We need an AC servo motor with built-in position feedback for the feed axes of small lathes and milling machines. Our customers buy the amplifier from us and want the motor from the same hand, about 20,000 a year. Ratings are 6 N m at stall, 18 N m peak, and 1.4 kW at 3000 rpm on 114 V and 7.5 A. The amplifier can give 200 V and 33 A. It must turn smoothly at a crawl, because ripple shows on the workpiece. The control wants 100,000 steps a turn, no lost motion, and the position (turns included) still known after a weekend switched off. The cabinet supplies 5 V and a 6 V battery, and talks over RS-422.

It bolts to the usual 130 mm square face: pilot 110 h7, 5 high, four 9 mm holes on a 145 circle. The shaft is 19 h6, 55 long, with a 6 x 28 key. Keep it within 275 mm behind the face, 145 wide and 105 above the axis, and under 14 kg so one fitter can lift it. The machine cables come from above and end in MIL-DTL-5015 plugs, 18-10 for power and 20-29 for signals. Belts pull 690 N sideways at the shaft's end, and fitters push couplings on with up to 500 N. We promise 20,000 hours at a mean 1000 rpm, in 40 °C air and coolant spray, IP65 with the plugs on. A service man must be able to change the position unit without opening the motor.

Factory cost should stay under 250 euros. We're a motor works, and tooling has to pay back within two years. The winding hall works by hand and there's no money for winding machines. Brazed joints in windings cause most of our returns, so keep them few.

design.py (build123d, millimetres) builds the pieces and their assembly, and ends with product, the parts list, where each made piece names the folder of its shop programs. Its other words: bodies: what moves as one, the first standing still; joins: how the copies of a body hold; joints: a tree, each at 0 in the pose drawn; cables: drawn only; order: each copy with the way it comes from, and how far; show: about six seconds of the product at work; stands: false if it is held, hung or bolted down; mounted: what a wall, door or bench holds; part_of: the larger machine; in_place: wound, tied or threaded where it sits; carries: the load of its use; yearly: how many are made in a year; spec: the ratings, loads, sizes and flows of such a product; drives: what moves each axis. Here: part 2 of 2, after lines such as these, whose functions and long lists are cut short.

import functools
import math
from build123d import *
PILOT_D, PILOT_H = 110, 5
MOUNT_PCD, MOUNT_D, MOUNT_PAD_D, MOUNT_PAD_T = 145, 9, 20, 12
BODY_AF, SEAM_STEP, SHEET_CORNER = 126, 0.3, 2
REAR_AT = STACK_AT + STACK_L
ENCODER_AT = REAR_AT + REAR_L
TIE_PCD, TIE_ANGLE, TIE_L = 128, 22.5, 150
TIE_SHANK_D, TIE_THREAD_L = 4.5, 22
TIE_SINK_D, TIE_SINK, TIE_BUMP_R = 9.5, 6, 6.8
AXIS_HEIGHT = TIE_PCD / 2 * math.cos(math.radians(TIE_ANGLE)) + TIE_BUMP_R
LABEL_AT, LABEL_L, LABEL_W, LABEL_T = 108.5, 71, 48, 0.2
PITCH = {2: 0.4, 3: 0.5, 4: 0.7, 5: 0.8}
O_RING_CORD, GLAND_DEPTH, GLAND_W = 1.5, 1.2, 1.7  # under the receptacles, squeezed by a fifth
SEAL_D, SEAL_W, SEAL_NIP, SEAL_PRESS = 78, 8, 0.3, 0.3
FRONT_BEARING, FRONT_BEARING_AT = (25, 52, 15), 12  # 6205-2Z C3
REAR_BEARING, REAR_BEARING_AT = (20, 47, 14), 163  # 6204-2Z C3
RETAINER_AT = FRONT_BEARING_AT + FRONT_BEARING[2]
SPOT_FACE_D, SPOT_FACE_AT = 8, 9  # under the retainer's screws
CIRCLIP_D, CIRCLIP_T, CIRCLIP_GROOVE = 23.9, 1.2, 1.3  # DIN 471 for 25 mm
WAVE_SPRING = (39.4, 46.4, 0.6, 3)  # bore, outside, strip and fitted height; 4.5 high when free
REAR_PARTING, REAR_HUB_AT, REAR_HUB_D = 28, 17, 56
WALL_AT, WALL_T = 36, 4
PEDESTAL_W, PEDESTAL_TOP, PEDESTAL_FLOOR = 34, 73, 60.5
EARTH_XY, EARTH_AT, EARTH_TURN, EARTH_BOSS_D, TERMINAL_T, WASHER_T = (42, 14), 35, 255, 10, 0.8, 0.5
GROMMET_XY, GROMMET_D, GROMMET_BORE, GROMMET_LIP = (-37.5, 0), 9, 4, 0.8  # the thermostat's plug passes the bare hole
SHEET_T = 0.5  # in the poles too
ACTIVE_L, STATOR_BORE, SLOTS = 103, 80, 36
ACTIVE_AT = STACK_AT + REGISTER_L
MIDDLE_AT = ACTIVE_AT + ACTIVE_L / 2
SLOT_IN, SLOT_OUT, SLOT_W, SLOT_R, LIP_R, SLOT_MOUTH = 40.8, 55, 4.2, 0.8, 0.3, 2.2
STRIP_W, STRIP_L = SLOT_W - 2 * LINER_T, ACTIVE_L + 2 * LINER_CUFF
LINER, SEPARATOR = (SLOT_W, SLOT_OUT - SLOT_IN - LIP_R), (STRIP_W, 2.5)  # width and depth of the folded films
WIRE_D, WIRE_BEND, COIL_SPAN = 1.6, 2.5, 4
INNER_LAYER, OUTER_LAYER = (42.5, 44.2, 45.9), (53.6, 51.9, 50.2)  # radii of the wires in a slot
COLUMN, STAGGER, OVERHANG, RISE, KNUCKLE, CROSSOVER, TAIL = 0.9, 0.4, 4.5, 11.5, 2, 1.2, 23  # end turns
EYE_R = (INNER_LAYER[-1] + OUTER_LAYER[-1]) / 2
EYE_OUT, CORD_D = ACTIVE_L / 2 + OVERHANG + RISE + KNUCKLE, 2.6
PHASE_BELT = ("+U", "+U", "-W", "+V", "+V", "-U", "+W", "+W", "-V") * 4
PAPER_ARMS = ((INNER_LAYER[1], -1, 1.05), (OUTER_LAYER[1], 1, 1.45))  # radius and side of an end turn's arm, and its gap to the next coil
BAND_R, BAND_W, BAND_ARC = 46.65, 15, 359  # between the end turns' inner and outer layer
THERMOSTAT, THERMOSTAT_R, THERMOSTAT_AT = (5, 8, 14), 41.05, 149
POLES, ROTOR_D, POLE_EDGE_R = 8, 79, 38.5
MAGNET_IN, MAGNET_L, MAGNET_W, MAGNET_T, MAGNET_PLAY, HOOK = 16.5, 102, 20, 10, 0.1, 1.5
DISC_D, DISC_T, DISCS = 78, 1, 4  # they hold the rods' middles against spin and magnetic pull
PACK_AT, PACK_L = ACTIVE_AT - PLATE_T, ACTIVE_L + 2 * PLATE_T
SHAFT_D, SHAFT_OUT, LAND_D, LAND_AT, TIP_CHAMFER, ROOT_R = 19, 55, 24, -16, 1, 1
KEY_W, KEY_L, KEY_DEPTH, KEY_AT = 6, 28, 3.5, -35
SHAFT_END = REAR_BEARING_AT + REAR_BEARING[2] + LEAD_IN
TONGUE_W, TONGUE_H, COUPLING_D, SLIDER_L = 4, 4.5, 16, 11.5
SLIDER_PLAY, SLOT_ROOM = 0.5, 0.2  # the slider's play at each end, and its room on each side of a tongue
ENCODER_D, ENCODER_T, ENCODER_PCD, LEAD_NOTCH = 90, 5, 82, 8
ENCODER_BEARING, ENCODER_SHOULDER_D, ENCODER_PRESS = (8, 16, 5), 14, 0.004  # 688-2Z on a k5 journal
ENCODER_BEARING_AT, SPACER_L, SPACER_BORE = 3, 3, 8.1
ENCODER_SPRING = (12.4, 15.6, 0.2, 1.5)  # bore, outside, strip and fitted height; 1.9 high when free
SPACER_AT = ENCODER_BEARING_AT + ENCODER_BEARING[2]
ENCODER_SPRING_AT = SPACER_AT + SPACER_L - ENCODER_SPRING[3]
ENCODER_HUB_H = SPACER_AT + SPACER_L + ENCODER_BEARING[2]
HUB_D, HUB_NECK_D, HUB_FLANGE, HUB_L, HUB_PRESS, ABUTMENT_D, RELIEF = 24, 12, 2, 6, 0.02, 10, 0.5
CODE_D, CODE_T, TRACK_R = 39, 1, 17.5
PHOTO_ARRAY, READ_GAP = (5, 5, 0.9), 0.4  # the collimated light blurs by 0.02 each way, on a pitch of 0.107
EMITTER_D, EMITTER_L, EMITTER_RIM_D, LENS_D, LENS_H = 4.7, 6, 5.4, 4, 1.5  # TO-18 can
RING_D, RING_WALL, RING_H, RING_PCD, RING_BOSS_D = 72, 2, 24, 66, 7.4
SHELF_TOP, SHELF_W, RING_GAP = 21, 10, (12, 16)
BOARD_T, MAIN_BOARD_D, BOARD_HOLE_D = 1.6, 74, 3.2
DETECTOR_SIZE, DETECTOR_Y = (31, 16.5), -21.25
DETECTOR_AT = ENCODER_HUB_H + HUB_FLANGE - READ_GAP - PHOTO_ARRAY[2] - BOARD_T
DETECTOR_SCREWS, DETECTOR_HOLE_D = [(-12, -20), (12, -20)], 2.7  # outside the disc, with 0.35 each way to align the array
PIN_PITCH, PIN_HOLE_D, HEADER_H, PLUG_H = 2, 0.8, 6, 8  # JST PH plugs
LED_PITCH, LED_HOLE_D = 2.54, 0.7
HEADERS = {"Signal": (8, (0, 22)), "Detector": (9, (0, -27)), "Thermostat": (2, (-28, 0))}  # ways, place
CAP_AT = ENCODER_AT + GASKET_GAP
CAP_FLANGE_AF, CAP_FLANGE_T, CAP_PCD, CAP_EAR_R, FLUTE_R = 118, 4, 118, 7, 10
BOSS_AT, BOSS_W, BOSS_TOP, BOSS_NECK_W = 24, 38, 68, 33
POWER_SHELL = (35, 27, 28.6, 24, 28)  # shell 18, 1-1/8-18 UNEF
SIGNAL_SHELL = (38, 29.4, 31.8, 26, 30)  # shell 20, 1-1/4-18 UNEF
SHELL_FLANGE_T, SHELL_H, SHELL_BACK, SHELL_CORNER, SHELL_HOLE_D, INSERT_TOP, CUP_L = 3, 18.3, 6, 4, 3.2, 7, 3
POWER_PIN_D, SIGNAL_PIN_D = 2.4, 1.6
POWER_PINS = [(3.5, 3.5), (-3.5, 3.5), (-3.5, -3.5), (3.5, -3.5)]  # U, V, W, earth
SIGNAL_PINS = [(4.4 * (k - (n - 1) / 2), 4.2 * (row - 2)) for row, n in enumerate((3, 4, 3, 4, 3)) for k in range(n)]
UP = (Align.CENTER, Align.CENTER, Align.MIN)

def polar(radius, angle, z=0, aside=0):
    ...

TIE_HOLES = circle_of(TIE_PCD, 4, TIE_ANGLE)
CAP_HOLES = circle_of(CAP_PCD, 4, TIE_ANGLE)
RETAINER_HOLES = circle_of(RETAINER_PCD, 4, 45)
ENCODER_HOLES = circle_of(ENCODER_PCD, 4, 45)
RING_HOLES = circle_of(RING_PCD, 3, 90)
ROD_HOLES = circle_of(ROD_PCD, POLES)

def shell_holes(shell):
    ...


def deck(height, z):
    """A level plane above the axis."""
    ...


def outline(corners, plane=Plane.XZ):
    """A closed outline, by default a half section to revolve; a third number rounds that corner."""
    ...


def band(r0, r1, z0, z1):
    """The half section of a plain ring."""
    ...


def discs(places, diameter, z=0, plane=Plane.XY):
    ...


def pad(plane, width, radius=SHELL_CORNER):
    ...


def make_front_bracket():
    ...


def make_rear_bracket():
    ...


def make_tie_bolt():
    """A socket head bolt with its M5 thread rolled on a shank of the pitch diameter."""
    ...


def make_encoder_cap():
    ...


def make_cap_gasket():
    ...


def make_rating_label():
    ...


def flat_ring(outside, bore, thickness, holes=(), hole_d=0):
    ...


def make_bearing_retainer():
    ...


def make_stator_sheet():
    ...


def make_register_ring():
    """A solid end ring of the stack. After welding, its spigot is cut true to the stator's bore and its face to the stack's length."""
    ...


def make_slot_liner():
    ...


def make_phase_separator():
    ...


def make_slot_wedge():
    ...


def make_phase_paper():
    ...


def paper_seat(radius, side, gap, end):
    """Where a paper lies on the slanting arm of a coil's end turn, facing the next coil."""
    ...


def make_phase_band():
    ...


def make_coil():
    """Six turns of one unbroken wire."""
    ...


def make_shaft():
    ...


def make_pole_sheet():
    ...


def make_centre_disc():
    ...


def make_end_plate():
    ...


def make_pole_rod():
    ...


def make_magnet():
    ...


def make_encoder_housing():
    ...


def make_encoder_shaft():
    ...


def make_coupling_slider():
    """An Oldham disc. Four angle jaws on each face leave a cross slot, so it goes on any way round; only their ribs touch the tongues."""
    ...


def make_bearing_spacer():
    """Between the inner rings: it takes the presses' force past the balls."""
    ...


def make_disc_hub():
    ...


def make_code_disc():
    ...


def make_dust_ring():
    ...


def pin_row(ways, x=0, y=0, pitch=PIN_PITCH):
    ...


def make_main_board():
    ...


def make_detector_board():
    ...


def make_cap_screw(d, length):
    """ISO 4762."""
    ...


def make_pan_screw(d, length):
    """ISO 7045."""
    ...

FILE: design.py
def make_bearing_ring(size, outer):
    bore, outside, width = size
    race, ball = bore + 0.32 * (outside - bore), 0.29 * (outside - bore)
    with BuildPart() as ring:
        add(flat_ring(outside, race + 0.5, width) if outer else flat_ring(race, bore, width))
        chamfer(ring.edges().filter_by(GeomType.CIRCLE).group_by(SortBy.RADIUS)[-1 if outer else 0], 0.3)
        with Locations((0, 0, width / 2)):  # the row of balls, drawn with the outer ring, runs in the inner ring's groove
            Torus((bore + outside) / 4, ball / 2 + (0 if outer else 0.02), mode=Mode.ADD if outer else Mode.SUBTRACT)
    return ring.part


def make_oil_seal():
    """Spring side outward: rim, ring groove, inner land, spring pocket and lip."""
    rim, lip = (SEAL_D + SEAL_PRESS) / 2, LAND_D / 2
    with BuildPart() as seal:
        revolve(outline([(rim, SEAL_W), (rim, 0.6), (rim - 0.6, 0), (33, 0), (31.5, 1.4, 1), (28.5, 1.4, 1), (26.5, 0), (18.5, 0), (18, 5, 1), (14.5, 5, 1),
                         (14.2, 1, 0.6), (lip + 0.7, 1), (lip - SEAL_NIP, 2.5), (lip - SEAL_NIP, 3.5), (lip + 0.8, 6), (lip + 0.8, SEAL_W)]), Axis.Z)
        for radius, pairs, start in ((35.5, 10, 30), (23.5, 6, 8)):  # moulding lines and paired dents
            revolve(band(radius - 0.15, radius + 0.15, 0, 0.2), Axis.Z, mode=Mode.SUBTRACT)
            with BuildSketch():
                with PolarLocations(radius, pairs, start):
                    with GridLocations(0, 2.4, 1, 2):
                        Rectangle(2, 1.1)
            extrude(amount=0.8, mode=Mode.SUBTRACT)
    return seal.part


def make_circlip():
    with BuildPart() as clip:
        with BuildSketch():
            with Locations((-0.6, 0)):
                Circle(CIRCLIP_D / 2 + 2.4)
            with Locations((CIRCLIP_D / 2 + 2, 3), (CIRCLIP_D / 2 + 2, -3)):
                Circle(2.2)
                Circle(1, mode=Mode.SUBTRACT)
            Circle(CIRCLIP_D / 2, mode=Mode.SUBTRACT)
            Rectangle(CIRCLIP_D, 2, align=(Align.MIN, Align.CENTER), mode=Mode.SUBTRACT)
        extrude(amount=CIRCLIP_T)
    return clip.part


def make_wave_spring(bore, outside, strip, height):
    """Three waves, each with a flat on the bearing and a flat on its housing."""
    width, middle, lift = (outside - bore) / 2, (outside + bore) / 4, height - strip
    with BuildPart() as spring:
        for wave in range(3):
            for k, share in enumerate((0, 0, 0.15, 0.38, 0.62, 0.85, 1, 1, 0.85, 0.62, 0.38, 0.15, 0)):
                with BuildSketch(Plane.XZ.rotated((0, 0, 120 * wave + 10 * k))):
                    with Locations((middle, strip / 2 + lift * share)):
                        Rectangle(width, strip)
            loft(ruled=True)
    return spring.part


def make_key():
    with BuildPart() as key:
        with BuildSketch(Plane.YZ):
            SlotOverall(KEY_L, KEY_W, rotation=90)
        extrude(amount=KEY_W)
    return key.part


def make_receptacle(shell, pins, pin_d):
    flange, _, thread, barrel, _ = shell
    crest, top, pitch = thread / 2, SHELL_FLANGE_T + SHELL_H, 25.4 / 18
    ribs = [(crest - 0.7 * (k % 2 == 0), SHELL_FLANGE_T + 2 + k * pitch / 2) for k in range(21)]
    with BuildPart() as receptacle:
        extrude(pad(Plane.XY, flange), SHELL_FLANGE_T)
        revolve(outline([(0, -SHELL_BACK), (barrel / 2, -SHELL_BACK), (barrel / 2, 1), (crest - 0.7, 1), *ribs, (crest - 0.7, top, 0.5),
                         (crest - 2.2, top), (crest - 2.2, INSERT_TOP), (0, INSERT_TOP)]), Axis.Z)
        with Locations((0, crest - 2.4, INSERT_TOP)):  # polarising key
            Box(2, 2, top - INSERT_TOP - 1, align=UP)
        extrude(discs(shell_holes(shell), SHELL_HOLE_D), SHELL_FLANGE_T, mode=Mode.SUBTRACT)
        extrude(discs(pins, pin_d, -SHELL_BACK), SHELL_BACK + INSERT_TOP, mode=Mode.SUBTRACT)
    return receptacle.part


def make_o_ring(shell):
    with BuildPart() as ring:
        Torus((shell[4] + O_RING_CORD) / 2, O_RING_CORD / 2)
    return ring.part


def make_contact(pin_d):
    with BuildPart() as contact:
        extrude(discs([(0, 0)], pin_d, -SHELL_BACK - CUP_L), SHELL_BACK + CUP_L + SHELL_H - 1)
        chamfer(contact.edges().sort_by(Axis.Z)[-1], pin_d / 4)
    return contact.part


def make_lacing_cord():
    """It runs through the knuckles of all coils."""
    with BuildPart() as cord:
        Torus(EYE_R, CORD_D / 2)
    return cord.part


def make_thermostat():
    with BuildPart() as thermostat:
        Box(*THERMOSTAT, align=(Align.MAX, Align.CENTER, Align.MIN))
        fillet(thermostat.edges().filter_by(Axis.Z), 1)
    return thermostat.part


def make_earth_terminal():
    with BuildPart() as terminal:
        with BuildSketch():
            Circle(4)
            Rectangle(9, 4, align=(Align.MIN, Align.CENTER))
            Circle(2.15, mode=Mode.SUBTRACT)
        extrude(amount=TERMINAL_T)
        with Locations((8.5, 0, 0)):  # crimp barrel
            Box(5, 4, 3.5, align=UP)
    return terminal.part


def make_spring_washer():
    """DIN 137 for M4, pressed flat."""
    return flat_ring(9, 4.3, WASHER_T)


def make_grommet():
    with BuildPart() as grommet:
        revolve(band(GROMMET_BORE / 2, GROMMET_D / 2 + GROMMET_LIP, -GROMMET_LIP, WALL_T + GROMMET_LIP), Axis.Z)
        revolve(band(GROMMET_D / 2, GROMMET_D, 0, WALL_T), Axis.Z, mode=Mode.SUBTRACT)
    return grommet.part


def make_emitter():
    """An LED in a can whose collimating lens looks toward -Z, with the front of its rim on the origin."""
    can, rim, front = EMITTER_D / 2, EMITTER_RIM_D / 2, LENS_H - EMITTER_L
    with BuildPart() as led:
        revolve(outline([(0, -EMITTER_L), (LENS_D / 2, -EMITTER_L, LENS_H - 0.1), (LENS_D / 2, front), (can, front), (can, 0), (rim, 0), (rim, 0.5), (0, 0.5)]), Axis.Z)
        extrude(discs(pin_row(2, pitch=LED_PITCH), 0.5), RING_H - SHELF_TOP + 3)
    return led.part


def make_photo_array():
    with BuildPart() as array:
        Box(*PHOTO_ARRAY, align=UP)
    return array.part


def make_header(ways):
    with BuildPart() as header:
        Box(PIN_PITCH * ways + 2, 4.5, HEADER_H, align=UP)
        with Locations((0, 0, 1.5)):
            Box(PIN_PITCH * ways + 1, 3.5, HEADER_H, align=UP, mode=Mode.SUBTRACT)
        with Locations((0, 2, 2)):  # keyway
            Box(2, 1, HEADER_H, align=UP, mode=Mode.SUBTRACT)
        extrude(discs(pin_row(ways), 0.6), -3.4)
    return header.part


def make_plug(ways):
    with BuildPart() as plug:
        with Locations((0, 0, 1.5)):
            Box(PIN_PITCH * ways + 1, 3.5, HEADER_H - 1.5, align=UP)
        with Locations((0, 1.75, 2)):  # key
            Box(2, 1, HEADER_H - 2, align=UP)
        with Locations((0, 0, HEADER_H)):
            Box(PIN_PITCH * ways + 2, 4.5, PLUG_H - HEADER_H, align=UP)
    return plug.part


# Places in the product: the shaft points to -x, and the flange stands on the floor

MOTOR = Plane((0, 0, AXIS_HEIGHT), x_dir=(0, 1, 0), z_dir=(1, 0, 0)).location


def at(station, place=(0, 0), turn=0):
    return MOTOR * Pos(*place, station) * Rot(0, 0, turn)


def around(station, count, radius=0, start=0):
    return [at(station, turn=start + 360 * k / count) * Pos(radius, 0, 0) for k in range(count)]


SHEETS = round(ACTIVE_L / SHEET_T)
HALF_LAYERS = round((ACTIVE_L - DISCS * DISC_T) / 2 / SHEET_T)
SHEET_STATIONS = [ACTIVE_AT + k * SHEET_T for k in range(SHEETS)]
IRON_ENDS = [at(MIDDLE_AT) * Rot(flip, 0, 0) * Pos(0, 0, ACTIVE_L / 2) for flip in (180, 0)]  # front and rear, looking outward
POLE_STACKS = [end * Rot(180, 0, 360 * k / POLES) for end in IRON_ENDS for k in range(POLES)]
PHASE_CHANGES = [k for k in range(SLOTS) if PHASE_BELT[k] != PHASE_BELT[(k + 1) % SLOTS]]
PAPER_SEATS = [at(MIDDLE_AT, turn=360 * k / SLOTS) * paper_seat(*arm, end) for k in PHASE_CHANGES for arm in PAPER_ARMS for end in (-1, 1)]
ENCODER_BEARING_STATIONS = (ENCODER_AT + ENCODER_BEARING_AT, ENCODER_AT + SPACER_AT + SPACER_L)
RING_AT = ENCODER_AT + ENCODER_T
BOARD_TOP = RING_AT + RING_H + BOARD_T
POWER_SEAT = at(REAR_AT) * deck(PEDESTAL_TOP, REAR_PARTING).location
SIGNAL_SEAT = at(CAP_AT) * deck(BOSS_TOP, BOSS_AT).location
EARTH_SEAT = at(REAR_AT + EARTH_AT, EARTH_XY, EARTH_TURN) * Rot(180, 0, 0)
HEADER_SEATS = {name: at(BOARD_TOP, place) for name, (_, place) in HEADERS.items()}

if __name__ == "__main__":
    stator_sheet, register_ring, pole_sheet = make_stator_sheet(), make_register_ring(), make_pole_sheet()
    liner, wedge, separator = make_slot_liner(), make_slot_wedge(), make_phase_separator()
    coil, paper, phase_band, cord = make_coil(), make_phase_paper(), make_phase_band(), make_lacing_cord()
    end_plate, centre_disc, rod, magnet = make_end_plate(), make_centre_disc(), make_pole_rod(), make_magnet()
    tie_bolt, retainer_screw, cap_screw = make_tie_bolt(), make_cap_screw(4, 22), make_cap_screw(4, 12)
    encoder_screw, board_screw = make_cap_screw(3, 10), make_pan_screw(3, 30)
    receptacle_screw, detector_screw = make_pan_screw(3, 8), make_pan_screw(2, 6)
    power_contact, signal_contact = make_contact(POWER_PIN_D), make_contact(SIGNAL_PIN_D)
    small_outer, small_inner = make_bearing_ring(ENCODER_BEARING, True), make_bearing_ring(ENCODER_BEARING, False)
    shells = ((POWER_SEAT, POWER_SHELL), (SIGNAL_SEAT, SIGNAL_SHELL))
    assembly = Compound(children=[
        at(0) * make_front_bracket(),  # Front bracket-1
        at(REAR_AT) * make_rear_bracket(),  # Rear bracket-1
        *[at(TIE_SINK, p) * Rot(180, 0, 0) * tie_bolt for p in TIE_HOLES],  # Tie bolt
        at(-PILOT_H) * make_oil_seal(),  # Oil seal-1
        at(LABEL_AT) * deck(BODY_AF / 2, 0).location * make_rating_label(),  # Rating label-1
        *[at(z) * stator_sheet for z in SHEET_STATIONS],  # Stator sheet
        *[end * Rot(0, 0, turn) * register_ring for end, turn in zip(IRON_ENDS, (-2 * TIE_ANGLE, 0))],  # Register ring
        *[place * liner for place in around(MIDDLE_AT, SLOTS, SLOT_OUT)],  # Slot liner
        *[place * wedge for place in around(MIDDLE_AT, SLOTS, SLOT_IN)],  # Slot wedge
        *[place * separator for place in around(MIDDLE_AT, SLOTS, EYE_R + SEPARATOR[1] / 2)],  # Phase separator
        *[place * coil for place in around(MIDDLE_AT, SLOTS)],  # Coil
        *[seat * paper for seat in PAPER_SEATS],  # Phase paper
        *[at(MIDDLE_AT + way * (STRIP_L + BAND_W) / 2) * phase_band for way in (-1, 1)],  # Phase band
        *[at(MIDDLE_AT + way * EYE_OUT) * cord for way in (-1, 1)],  # Lacing cord
        at(THERMOSTAT_AT, turn=180) * Pos(THERMOSTAT_R, 0, 0) * make_thermostat(),  # Thermostat-1
        at(0) * make_shaft(),  # Shaft-1
        at(KEY_AT, (SHAFT_D / 2 - KEY_DEPTH, 0)) * make_key(),  # Key-1
        *[end * end_plate for end in IRON_ENDS],  # End plate
        *[at(MIDDLE_AT + (k - DISCS / 2) * DISC_T) * centre_disc for k in range(DISCS)],  # Centre disc
        *[at(MIDDLE_AT, p) * rod for p in ROD_HOLES],  # Pole rod
        *[place * Pos(0, 0, k * SHEET_T) * pole_sheet for place in POLE_STACKS for k in range(HALF_LAYERS)],  # Pole sheet
        *[place * magnet for place in around(MIDDLE_AT, POLES, MAGNET_IN + MAGNET_W / 2, 180 / POLES)],  # Magnet
        at(FRONT_BEARING_AT) * make_bearing_ring(FRONT_BEARING, True),  # Front bearing outer-1
        at(FRONT_BEARING_AT) * make_bearing_ring(FRONT_BEARING, False),  # Front bearing inner-1
        at(FRONT_BEARING_AT - CIRCLIP_T) * make_circlip(),  # Circlip-1
        at(RETAINER_AT) * make_bearing_retainer(),  # Bearing retainer-1
        *[at(SPOT_FACE_AT, p) * Rot(180, 0, 0) * retainer_screw for p in RETAINER_HOLES],  # Retainer screw
        at(REAR_BEARING_AT) * make_bearing_ring(REAR_BEARING, True),  # Rear bearing outer-1
        at(REAR_BEARING_AT) * make_bearing_ring(REAR_BEARING, False),  # Rear bearing inner-1
        at(REAR_BEARING_AT + REAR_BEARING[2]) * make_wave_spring(*WAVE_SPRING),  # Wave spring-1
        EARTH_SEAT * make_earth_terminal(),  # Earth terminal-1
        EARTH_SEAT * Pos(0, 0, TERMINAL_T) * make_spring_washer(),  # Spring washer-1
        EARTH_SEAT * Pos(0, 0, TERMINAL_T + WASHER_T) * make_pan_screw(4, 6),  # Earth screw-1
        at(REAR_AT + WALL_AT, GROMMET_XY) * make_grommet(),  # Grommet-1
        POWER_SEAT * Pos(0, 0, -GLAND_DEPTH / 2) * make_o_ring(POWER_SHELL),  # Power O-ring-1
        POWER_SEAT * make_receptacle(POWER_SHELL, POWER_PINS, POWER_PIN_D),  # Power receptacle-1
        *[POWER_SEAT * Pos(*p) * power_contact for p in POWER_PINS],  # Power contact
        at(SHAFT_END + SLIDER_PLAY + SLIDER_L / 2) * make_coupling_slider(),  # Coupling slider-1
        at(ENCODER_AT) * make_encoder_housing(),  # Encoder housing-1
        *[at(RING_AT, p) * encoder_screw for p in ENCODER_HOLES],  # Encoder screw
        *[at(z) * small_outer for z in ENCODER_BEARING_STATIONS],  # Encoder bearing outer
        *[at(z) * small_inner for z in ENCODER_BEARING_STATIONS],  # Encoder bearing inner
        at(ENCODER_AT + SPACER_AT) * make_bearing_spacer(),  # Bearing spacer-1
        at(ENCODER_AT + ENCODER_SPRING_AT) * make_wave_spring(*ENCODER_SPRING),  # Encoder spring-1
        at(ENCODER_AT, turn=90) * make_encoder_shaft(),  # Encoder shaft-1
        at(ENCODER_AT + ENCODER_HUB_H) * make_disc_hub(),  # Disc hub-1
        at(ENCODER_AT + ENCODER_HUB_H + HUB_FLANGE) * make_code_disc(),  # Code disc-1
        at(ENCODER_AT + DETECTOR_AT) * make_detector_board(),  # Detector board-1
        at(ENCODER_AT + DETECTOR_AT + BOARD_T, (0, -TRACK_R)) * make_photo_array(),  # Photo array-1
        *[at(ENCODER_AT + DETECTOR_AT + BOARD_T, p) * detector_screw for p in DETECTOR_SCREWS],  # Detector screw
        at(RING_AT) * make_dust_ring(),  # Dust ring-1
        at(RING_AT + SHELF_TOP, (0, -TRACK_R)) * make_emitter(),  # Emitter-1
        at(RING_AT + RING_H) * make_main_board(),  # Main board-1
        *[at(BOARD_TOP, p) * board_screw for p in RING_HOLES],  # Board screw
        HEADER_SEATS["Signal"] * make_header(HEADERS["Signal"][0]),  # Signal header-1
        HEADER_SEATS["Signal"] * make_plug(HEADERS["Signal"][0]),  # Signal plug-1
        HEADER_SEATS["Detector"] * make_header(HEADERS["Detector"][0]),  # Detector header-1
        HEADER_SEATS["Detector"] * make_plug(HEADERS["Detector"][0]),  # Detector plug-1
        HEADER_SEATS["Thermostat"] * make_header(HEADERS["Thermostat"][0]),  # Thermostat header-1
        HEADER_SEATS["Thermostat"] * make_plug(HEADERS["Thermostat"][0]),  # Thermostat plug-1
        at(ENCODER_AT) * make_cap_gasket(),  # Cap gasket-1
        at(CAP_AT) * make_encoder_cap(),  # Encoder cap-1
        *[at(CAP_AT + CAP_FLANGE_T, p) * cap_screw for p in CAP_HOLES],  # Cap screw
        SIGNAL_SEAT * Pos(0, 0, -GLAND_DEPTH / 2) * make_o_ring(SIGNAL_SHELL),  # Signal O-ring-1
        SIGNAL_SEAT * make_receptacle(SIGNAL_SHELL, SIGNAL_PINS, SIGNAL_PIN_D),  # Signal receptacle-1
        *[SIGNAL_SEAT * Pos(*p) * signal_contact for p in SIGNAL_PINS],  # Signal contact
        *[seat * Pos(*p, SHELL_FLANGE_T) * receptacle_screw for seat, shell in shells for p in shell_holes(shell)],  # Receptacle screw
    ])


# Wiring, in the pieces' axes

def lead(diameter, finish, *way):
    """A cable through (point, direction) pairs."""
    turned = lambda v: [round(c, 2) for c in (v.Z, v.X, v.Y)]
    return {"d": diameter, "finish": finish,
            "through": [["frame", turned(Vector(p) + (0, AXIS_HEIGHT, 0)), turned(Vector(d).normalized())] for p, d in way]}


AFT, FORE, RISING, FALLING = (0, 0, 1), (0, 0, -1), (0, 1, 0), (0, -1, 0)
TAIL_AT = MIDDLE_AT + ACTIVE_L / 2 + TAIL
PLUG_TOP = BOARD_TOP + PLUG_H
# colour, first coil, radius of the lead's lane round the bearing hub, and its place under the pedestal
PHASES = {"U": ("red", 0, 31.5, 2), "V": ("white", 3, 34.5, -1), "W": ("black", 6, 37.5, -5)}
POWER_LEAD_D, SLEEVE_D, SIGNAL_LEAD_D, THERMOSTAT_LEAD_D, SIGNAL_BEND = 2.4, 2, 1.1, 1.8, 4
JUMPER_LOW, JUMPER_HIGH, JUMPER_BOW, LANE_AT = 4.5, 7, 3, 177
LOOP_BEND, LOOP_END, EARTH_LANE = 8, 150, 53  # service loops: the power receptacle lifts 50 mm to be soldered or changed


def cup(top, station, pin):
    """The solder cup of a receptacle's contact."""
    return (deck(top, station).location * Pos(*pin, -SHELL_BACK - CUP_L)).position


def phase_tails(phase):
    """Radius and angle of the tails by which the current enters and leaves each coil of a phase, in series."""
    tails, first = [], PHASES[phase][1]
    for k in range(first, first + SLOTS):
        sign, name = PHASE_BELT[k % len(PHASE_BELT)]
        if name == phase:
            tails += [(r, 360 * k / SLOTS) for r in (INNER_LAYER[0], OUTER_LAYER[0])[::1 if sign == "+" else -1]]
    return tails


def circling(radius, angle, station, way=1):
    """A cable's point and direction on its way round the axis."""
    return polar(radius, angle, station), polar(1, angle + 90 * way)


def jumper(start, end):
    """The wire runs on from one coil to the next in glass sleeving. A long run stands higher, and bows round the next phase's."""
    a, b = polar(*start, TAIL_AT, math.copysign(COLUMN, start[0] - EYE_R)), polar(*end, TAIL_AT, math.copysign(COLUMN, end[0] - EYE_R))
    if start[0] != end[0]:
        way = [((a + b) / 2 + (0, 0, JUMPER_LOW), b - a)]
    else:
        radius, turn, bow = start[0], math.degrees((JUMPER_LOW + COLUMN) / start[0]), math.copysign(JUMPER_BOW, EYE_R - start[0])
        way = [(a + (0, 0, JUMPER_HIGH - JUMPER_LOW), AFT), circling(radius, start[1] + turn, TAIL_AT + JUMPER_HIGH),
               circling(radius + bow, end[1] - 360 / SLOTS, TAIL_AT + JUMPER_HIGH)]
    return lead(SLEEVE_D, "beige fabric", (a, AFT), *way, (b, FORE))


def power_leads():
    leads, out = [], LANE_AT - 2 * LOOP_BEND
    cups = [cup(PEDESTAL_TOP, REAR_AT + REAR_PARTING, pin) for pin in POWER_PINS]
    for (phase, (colour, _, lane, aside)), end in zip(PHASES.items(), cups):
        tails = phase_tails(phase)
        radius, first = tails[0]
        tip, foot = LOOP_END + math.degrees(LOOP_BEND / lane), math.degrees(math.acos((aside - LOOP_BEND) / lane))
        over = Vector(aside, OUTER_LAYER[0], LANE_AT + (end.Z - LANE_AT) / 4)
        leads.append(lead(POWER_LEAD_D, f"{colour} plastic", (polar(radius, first, TAIL_AT, -COLUMN), AFT),
                          (polar(lane - 1, first + 14, LANE_AT - 3), polar(1, first + 120)), circling(lane, first + 60, out),
                          circling(lane, (first + 60 + LOOP_END) / 2, out), circling(lane, LOOP_END, out), (polar(lane, tip, out + LOOP_BEND), AFT),
                          circling(lane, LOOP_END, LANE_AT, -1), circling(lane, foot, LANE_AT, -1), ((aside, lane + LOOP_BEND, LANE_AT), RISING),
                          (over, end - over), (end, end - over)))
        leads += [jumper(a, b) for a, b in zip(tails[1::2], tails[2::2])]
    star = sorted(phase_tails(phase)[-1] for phase in PHASES)
    leads += [jumper(a, b) for a, b in zip(star, star[1:])]
    crimp = Vector(*EARTH_XY) + polar(11, EARTH_TURN, REAR_AT + EARTH_AT - 1.75)
    return leads + [lead(POWER_LEAD_D, "green plastic", (crimp, polar(1, EARTH_TURN)), circling(EARTH_LANE - 2 * LOOP_BEND, -20, LANE_AT, -1),
                         (polar(EARTH_LANE - LOOP_BEND, -20, LANE_AT, -LOOP_BEND), polar(1, -20)), *[circling(EARTH_LANE, angle, LANE_AT) for angle in (-20, 15, 50)],
                         ((14, 50, LANE_AT), (-1, 0.3, 0)), (cups[-1], RISING))]


def encoder_leads():
    leads, bend = [], SIGNAL_BEND
    colours = ("red", "black", "orange", "grey", "blue", "white", "yellow", "brown")  # +5 V, 0 V, +6 V, shield, SD, /SD, REQ, /REQ
    ways, place = HEADERS["Signal"]
    low, high, loop = PLUG_TOP + bend, PLUG_TOP + 3 * bend, -10  # the loop lets the cap come off far enough to reach the plug
    for colour, (x, y), contact in zip(colours, pin_row(ways, *place), sorted(SIGNAL_PINS[:ways])):
        start = cup(BOSS_TOP, CAP_AT + BOSS_AT, contact)
        leads.append(lead(SIGNAL_LEAD_D, f"{colour} plastic", (start, FALLING), (start - (0, 9, 0), FALLING), ((x, y + bend, high), FALLING),
                          ((x, loop, high), FALLING), ((x, loop - bend, low + bend), FORE), ((x, loop, low), RISING),
                          ((x, y - bend, low), RISING), ((x, y, PLUG_TOP), FORE)))
    ways, place = HEADERS["Thermostat"]
    for side, pin in zip((-1, 1), pin_row(ways, *place)):  # straight aft, 3 mm clear of the winding's sleeved wires
        inside, beside = GROMMET_XY[0], -MAIN_BOARD_D / 2 - 5
        leads.append(lead(THERMOSTAT_LEAD_D, "white fabric", ((inside, side, THERMOSTAT_AT + THERMOSTAT[2]), AFT), ((inside, side, RING_AT), AFT),
                          ((beside, side, PLUG_TOP), AFT), (((beside + pin[0]) / 2, side, PLUG_TOP + 7 + side / 2), (1, 0, 0)), ((*pin, PLUG_TOP), FORE)))
    edge, outside, plug = DETECTOR_Y - DETECTOR_SIZE[1] / 2, -RING_D / 2 - 5, HEADERS["Detector"][1][1]
    level = ENCODER_AT + DETECTOR_AT + BOARD_T + 1
    return leads + [lead(1, "grey plastic", ((0, edge, level), FALLING), ((0, outside + 5, level), FALLING), ((0, outside, level + 5), AFT),
                         ((0, outside, PLUG_TOP), AFT), ((0, (outside + plug) / 2, PLUG_TOP + 7), RISING), ((0, plug, PLUG_TOP), FORE))]


# The product

def copies(name, count):
    return [f"{name}-{k + 1}" for k in range(count)]


def made(name, material, finish, **more):
    return name, {"folder": name.lower().replace(" ", "_"), "material": material, "finish": finish, **more}


def bought(name, what, **more):
    return name, {"bought": what, **more}


def put(names, way, travel):
    return {"put": [names] if isinstance(names, str) else names, "from": way, "travel": travel}


FRONT, BACK, ABOVE = [-1, 0, 0], [1, 0, 0], [0, 0, 1]
rings, poles = copies("Register ring", 2), copies("Pole sheet", 2 * HALF_LAYERS * POLES)
stack = [rings[0], *copies("Stator sheet", SHEETS), rings[1]]
half_poles = {f"half pole {k + 1}": poles[k * HALF_LAYERS:(k + 1) * HALF_LAYERS] for k in range(2 * POLES)}
liners, wedges, separators, coils = (copies(name, SLOTS) for name in ("Slot liner", "Slot wedge", "Phase separator", "Coil"))
papers, phase_bands = copies("Phase paper", len(PAPER_SEATS)), copies("Phase band", 2)

rods, magnets, centre_discs = copies("Pole rod", POLES), copies("Magnet", POLES), copies("Centre disc", DISCS)
receptacle_screws = copies("Receptacle screw", 8)
POWER_RECEPTACLE = "MS3102A18-10P receptacle connector, 4 pins, 23 A 500 V"
SIGNAL_RECEPTACLE = "MS3102A20-29P receptacle connector, 17 pins"

product = {
    "name": "AC servo motor, 130 mm flange, 6 N m, 3000 rpm, with absolute encoder",
    "yearly": 20000,
    "pieces": dict([
        made("Front bracket", "aluminium A380", "aluminium"),
        made("Rear bracket", "aluminium A380", "#38383b paint"),
        made("Encoder cap", "aluminium A380", "#e8323a paint"),
        made("Stator sheet", "electrical steel M400-50A", "#38383b paint"),
        made("Register ring", "mild steel S235", "#38383b paint"),
        made("Pole sheet", "electrical steel M400-50A", "steel"),
        made("Coil", "copper", "copper", flexible=True),  # the wire is enamelled, class H, and is drawn bare
        made("Slot liner", "PET", "white plastic", flexible=True),
        made("Slot wedge", "PET", "white plastic"),
        made("Phase separator", "PET", "white plastic"),
        made("Phase paper", "PET", "white plastic", flexible=True),
        made("Phase band", "PET", "white plastic", flexible=True),
        made("Shaft", "steel C45", "steel"),  # induction hardened to at least 50 HRC under the seal, then ground
        made("End plate", "stainless steel 304", "stainless steel"),
        made("Centre disc", "stainless steel 304", "stainless steel"),
        made("Pole rod", "stainless steel 304", "stainless steel", set=True),
        made("Bearing retainer", "mild steel S235", "zinc steel"),
        made("Encoder housing", "aluminium A380", "aluminium"),
        made("Encoder shaft", "stainless steel 303", "stainless steel"),
        made("Bearing spacer", "stainless steel 303", "stainless steel"),
        made("Coupling slider", "PPSU", "brown plastic"),  # it keeps its spring at the shaft's 100 C
        made("Disc hub", "aluminium 6061-T6", "aluminium"),
        made("Dust ring", "PBT-GF30", "black plastic"),
        made("Main board", "FR4", "green"),
        made("Detector board", "FR4", "green"),
        made("Cap gasket", "rubber NBR", "black rubber"),
        made("Tie bolt", "bolt steel 23MnB4", "blackened steel",
             threads=[{"male": True, "d": 5, "pitch": PITCH[5], "from": [0, 0, TIE_THREAD_L - TIE_L], "to": [0, 0, -TIE_L]}]),
        made("Rating label", "PET", "white plastic"),
        bought("Magnet", "ferrite magnet block Y33H, 0.42 T, 102 x 20 x 10, magnetised through its thickness", material="ferrite", finish="dark grey ceramic", grams=100),
        bought("Oil seal", "radial shaft seal 24 x 78 x 8, NBR with steel case and garter spring", material="rubber NBR", finish="#45454a rubber", grams=55),
        # all with two shields (2Z) and filled for life with polyurea grease for 150 C; the rotor's two with C3 clearance
        *[bought(f"{name} bearing {ring}", f"BEARING {size}") for name, size in (("Front", 6205), ("Rear", 6204), ("Encoder", 688)) for ring in ("outer", "inner")],
        bought("Circlip", "circlip DIN 471 25 x 1.2", material="spring steel", finish="blackened steel", grams=2, flexible=True),
        bought("Wave spring", "wave spring washer 39.4 x 46.4 x 0.6, free height 4.5, 120 N at 3", material="spring steel", finish="steel", grams=2, flexible=True),
        bought("Encoder spring", "wave spring washer 12.4 x 15.6 x 0.2, free height 1.9, 16 N at 1.5", material="spring steel", finish="steel", grams=0.1, flexible=True),
        bought("Key", "parallel key DIN 6885 A 6 x 6 x 28", material="steel C45", finish="steel", grams=8),
        bought("Retainer screw", "ISO4762 M4x22"),
        bought("Cap screw", "ISO4762 M4x12", finish="blackened steel"),
        bought("Encoder screw", "ISO4762 M3x10"),
        bought("Board screw", "ISO7045 M3x30"),
        bought("Receptacle screw", "ISO7045 M3x8", finish="blackened steel"),
        bought("Detector screw", "ISO7045 M2x6"),
        bought("Earth screw", "ISO7045 M4x6"),
        bought("Spring washer", "DIN137 M4"),
        bought("Earth terminal", "crimp ring terminal M4, 1.5 mm2", material="copper", finish="tin", grams=1),
        bought("Grommet", "slit cable grommet 4 x 9 x 4", material="rubber NBR", finish="black rubber", grams=0.5),
        bought("Lacing cord", "braided glass lacing cord 2.6 mm, class F", material="fabric", finish="beige fabric", grams=2),
        bought("Thermostat", "bimetal winding thermostat, opens at 140 C, 250 V 2.5 A, reinforced insulation 4 kV: double cap, PTFE leads in silicone-glass sleeving",
               finish="white plastic", grams=2),
        bought("Power receptacle", POWER_RECEPTACLE, material="aluminium", finish="#33352f paint", grams=28),
        bought("Power contact", POWER_RECEPTACLE, material="brass", finish="silver", grams=1),
        bought("Signal receptacle", SIGNAL_RECEPTACLE, material="aluminium", finish="#33352f paint", grams=34),
        bought("Signal contact", SIGNAL_RECEPTACLE, material="brass", finish="gold", grams=0.5),
        *[bought(f"{name} O-ring", f"ORING {shell[4]}x{O_RING_CORD}", material="rubber NBR")
          for name, shell in (("Power", POWER_SHELL), ("Signal", SIGNAL_SHELL))],
        bought("Code disc", "chrome-on-glass code disc 39 x 13 x 1, nonius tracks of 1024, 1023 and 992 lines", material="glass", finish="clear", grams=2.7),
        bought("Emitter", "point-source infrared LED for encoders, TO-18 can with collimating lens, parallel within 1.5 deg, 850 nm, 20 mA", finish="gold", grams=0.4),
        bought("Photo array", "iC-PN3924 nonius phased-array photo chip, reticle on the die under a glass window, optoQFN32 5 x 5", finish="black plastic", grams=0.1),
        *[bought(f"{name} {half}", f"JST PH connector, {ways} ways, 2 A", material="PA6", finish="white plastic", grams=0.4)
          for name, (ways, _) in HEADERS.items() for half in ("header", "plug")],
    ]),
    "bodies": {
        "frame": [],
        "rotor": ["Shaft-1", "Key-1", "Circlip-1", *centre_discs, *copies("End plate", 2), *rods, *poles, *magnets,
                  "Front bearing inner-1", "Rear bearing inner-1", "Coupling slider-1", "Encoder shaft-1",
                  *copies("Encoder bearing inner", 2), "Bearing spacer-1", "Disc hub-1", "Code disc-1"],
    },
    "joins": [
        # all threads but the earth screw's have a locking patch, which is not listed
        # tie bolts are tightened to 3 N m, the retainer's screws to 0.6 N m
        # the stack is pressed on a mandrel, filled to height within half a sheet, and laser welded along all eight corners
        *[[a, b, "weld"] for a, b in zip(stack, stack[1:])],
        # impregnating resin in rotor and stator; each is listed with one of the pieces that it wets
        *[[a, b, "glue"] for sheets in half_poles.values() for a, b in zip(sheets, sheets[1:])],
        *[[name, "Stator sheet-1", "glue"] for name in liners],
        *[[a, b, "glue"] for a, b in (*zip(wedges + separators, 2 * liners), *zip(magnets, poles[HALF_LAYERS // 2::HALF_LAYERS]))],
        *[[name, liners[(k + COIL_SPAN // 2) % SLOTS], "glue"] for k, name in enumerate(coils)],
        *[[name, coils[PHASE_CHANGES[k // 4]], "glue"] for k, name in enumerate(papers)],
        *[[name, coils[SLOTS // 2], "glue"] for name in phase_bands],
        *[[name, plate, "stake"] for name in rods for plate in copies("End plate", 2)],
        *[["Shaft-1", plate, "press"] for plate in copies("End plate", 2)],
        *[[name, "Shaft-1", "press"] for name in ("Front bearing inner-1", "Rear bearing inner-1", "Key-1")],
        *[[name, "Encoder shaft-1", "press"] for name in (*copies("Encoder bearing inner", 2), "Disc hub-1")],
        # retaining compound, which sets while the spring preloads the bearings
        *[[name, "Encoder housing-1", "glue"] for name in copies("Encoder bearing outer", 2)],
        *[[f"{name} header-1", "Main board-1", "solder"] for name in HEADERS],
        *[[name, "Coil-1", "tie"] for name in copies("Lacing cord", 2)],  # laced round every coil, drawn as a ring
        ["Front bracket-1", stack[0], "glue"], ["Rear bracket-1", stack[-1], "glue"],  # sealant in the bolted stack joints
        ["Circlip-1", "Shaft-1", "snap"],
        ["Oil seal-1", "Front bracket-1", "press"],
        ["Thermostat-1", coils[SLOTS // 2 + 1], "glue"],  # laced in, then held by the resin
        ["Code disc-1", "Disc hub-1", "glue"],
        ["Emitter-1", "Main board-1", "solder"],
        ["Photo array-1", "Detector board-1", "solder"],
        ["Rating label-1", rings[1], "glue"],
    ],
    "joints": [{"name": "shaft", "type": "hinge", "on": "frame", "moves": "rotor", "at": [FRONT_BEARING_AT, 0, AXIS_HEIGHT], "axis": [1, 0, 0]}],
    "drives": [{"joint": "shaft", "by": ["Stator sheet-1", "Pole sheet-1"], "rated": 6, "peak": 18, "speed": 18000, "brake": False}],
    # Supply rails, all from the amplifier in its cabinet, which also holds the fuses and the stop circuit:
    #   motor       three-phase PWM up to 200 V: 114 V and 7.5 A at the rated point, 10 A at stall, 33 A peak; power pins A, B, C;
    #               1.5 mm2 leads to 12 coils a phase, in star; the three leads and the star point are the only joints, brazed and sleeved
    #   earth       power pin D; 1.5 mm2 lead to the ring terminal on the rear bracket
    #   encoder     5 V, 0.1 A, and 6 V from the back-up battery; eight leads with SD, REQ and shield to the main board's J1
    #   detector    switched 4.7 V (3.7 V on the battery), 15 mA from the main board's J2; nine-way ribbon with three sine and cosine pairs; its far plug is not drawn
    #   thermostat  switched 3.3 V, 0.3 mA from the main board's J3; two double-insulated leads through the grommet
    "cables": power_leads() + encoder_leads(),
    "order": [
        {"group": "stator", "steps": [
            *[put(name, BACK, 10) for name in stack],  # welded, then the rings are machined
            put(liners, BACK, 110),
            # a phase's twelve coils are wound in one run and fed wire by wire through the slots' mouths; the runs between them are drawn as cables
            *[{"put": [name], "in_place": "wound"} for name in coils],
            put(separators, BACK, 135),
            put(wedges, BACK, 135),
            {"put": phase_bands, "in_place": "threaded"},
            {"put": papers, "in_place": "threaded"},
            put("Thermostat-1", BACK, 20),
            {"put": copies("Lacing cord", 2), "in_place": "tied"},
        ]},
        # each half pole leaves the die as one interlocked stack, filled to within a sheet under its height, so that the end plates seat on the rods' shoulders
        *[{"group": name, "steps": [put(sheet, BACK if k < POLES else FRONT, 3) for sheet in sheets]} for k, (name, sheets) in enumerate(half_poles.items())],
        {"group": "pole pack", "steps": [
            {"put": ["End plate-1"]},
            put(rods, BACK, 10),
            *[put(f"@{name}", BACK, PACK_L) for name in list(half_poles)[:POLES]],
            *[put(name, BACK, PACK_L) for name in centre_discs],
            *[put(f"@{name}", BACK, PACK_L) for name in list(half_poles)[POLES:]],
            put(magnets, BACK, PACK_L),  # not yet magnetised
            put("End plate-2", BACK, 10),  # the rods are riveted; the resin cures with the pack spinning, so that poles and magnets all lie outward
        ]},
        {"group": "rotor", "steps": [
            {"put": ["Shaft-1"]},
            put("@pole pack", BACK, 155),
            # balanced to G2.5, 15 g mm in each end plate, by drilling out its balancing holes (8 across and 4 deep takes 45 g mm); then magnetised
            put(["Rear bearing inner-1", "Rear bearing outer-1"], BACK, 25),
        ]},
        {"group": "rear end", "steps": [
            {"put": ["Rear bracket-1"]},
            put("Earth terminal-1", FRONT, 45),
            put("Spring washer-1", FRONT, 45),
            put("Earth screw-1", FRONT, 50),
            put("Wave spring-1", FRONT, 45),
        ]},
        {"group": "main board", "steps": [
            {"put": ["Main board-1"]},
            put("Emitter-1", FRONT, 15),
            put([f"{name} header-1" for name in HEADERS], BACK, 10),
        ]},
        {"group": "detector", "steps": [{"put": ["Detector board-1"]}, put("Photo array-1", BACK, 5)]},
        {"group": "encoder", "steps": [
            {"put": ["Encoder housing-1"]},
            put(["Encoder bearing outer-1", "Encoder bearing inner-1"], FRONT, 25),
            put("Encoder shaft-1", FRONT, 40),  # against a sleeve on the inner ring
            put("Bearing spacer-1", BACK, 20),
            put("Encoder spring-1", BACK, 20),
            put(["Encoder bearing outer-2", "Encoder bearing inner-2"], BACK, 20),  # this and the hub are pressed with the shaft's head on the anvil
            put("@detector", BACK, 15),
            put("Disc hub-1", BACK, 10),
            put("Code disc-1", BACK, 10),
            put(copies("Detector screw", 2), BACK, 15),  # tightened once the array is aligned on its signals
            put("Dust ring-1", BACK, 25),
            put("@main board", BACK, 15),
            put(copies("Board screw", 3), BACK, 40),
            put("Detector plug-1", BACK, 10),
        ]},
        {"group": "cap", "steps": [
            {"put": ["Encoder cap-1"]},
            put("Signal O-ring-1", ABOVE, 10),
            put(["Signal receptacle-1", *copies("Signal contact", len(SIGNAL_PINS))], ABOVE, 15),
            put(receptacle_screws[4:], ABOVE, 30),
        ]},
        {"put": ["Front bracket-1"]},
        put(["Front bearing outer-1", "Front bearing inner-1"], BACK, 30),
        put("Bearing retainer-1", BACK, 15),
        put(copies("Retainer screw", 4), FRONT, 40),
        put("@rotor", BACK, 100),
        put("Circlip-1", FRONT, 70),
        put("@stator", BACK, 170),
        put("@rear end", BACK, 50),  # while it is still 40 mm off, the power leads are drawn through its window and the thermostat's plug through its hole
        put("Grommet-1", BACK, 15),
        put(copies("Tie bolt", 4), FRONT, 165),
        put("Oil seal-1", FRONT, 65),
        put("Key-1", [0, 1, 0], 10),
        put("Power O-ring-1", ABOVE, 10),
        put(["Power receptacle-1", *copies("Power contact", len(POWER_PINS))], ABOVE, 50),  # soldered up there; the slack folds back beside the hub
        put(receptacle_screws[:4], ABOVE, 30),
        put("Coupling slider-1", BACK, 15),  # with a film of PFPE grease on its ribs
        put("@encoder", BACK, 20),  # with its driver slot held square to the key
        put(copies("Encoder screw", 4), BACK, 45),
        put("Cap gasket-1", BACK, 45),
        put(["Thermostat plug-1", "Signal plug-1"], BACK, 10),  # the poles' angle is then stored in the encoder
        put("@cap", BACK, 45),
        put(copies("Cap screw", 4), BACK, 70),
        put("Rating label-1", ABOVE, 10),
    ],
    "show": [{"move": {"shaft": 90}, "seconds": 0.8}, {"move": {"shaft": 180}, "seconds": 0.8},
             {"move": {"shaft": 1080}, "seconds": 2.4, "steady": True}, {"move": {"shaft": 0}, "seconds": 2}],
    "carries": [{"on": ["Shaft-1"], "newtons": 690}],
    "stands": False,
    "mounted": ["Front bracket-1"],
    "part_of": "machine tool feed axis",
    "spec": {"grams": 12700, "volts": 114, "watts": 1400, "ip": 65, "size": [301, 132, 160],
             "mates": [["Front bracket-1", f"PCD {MOUNT_PCD}"]],
             "loads": [{"joint": "shaft", "newton_metres": 18}]},
}
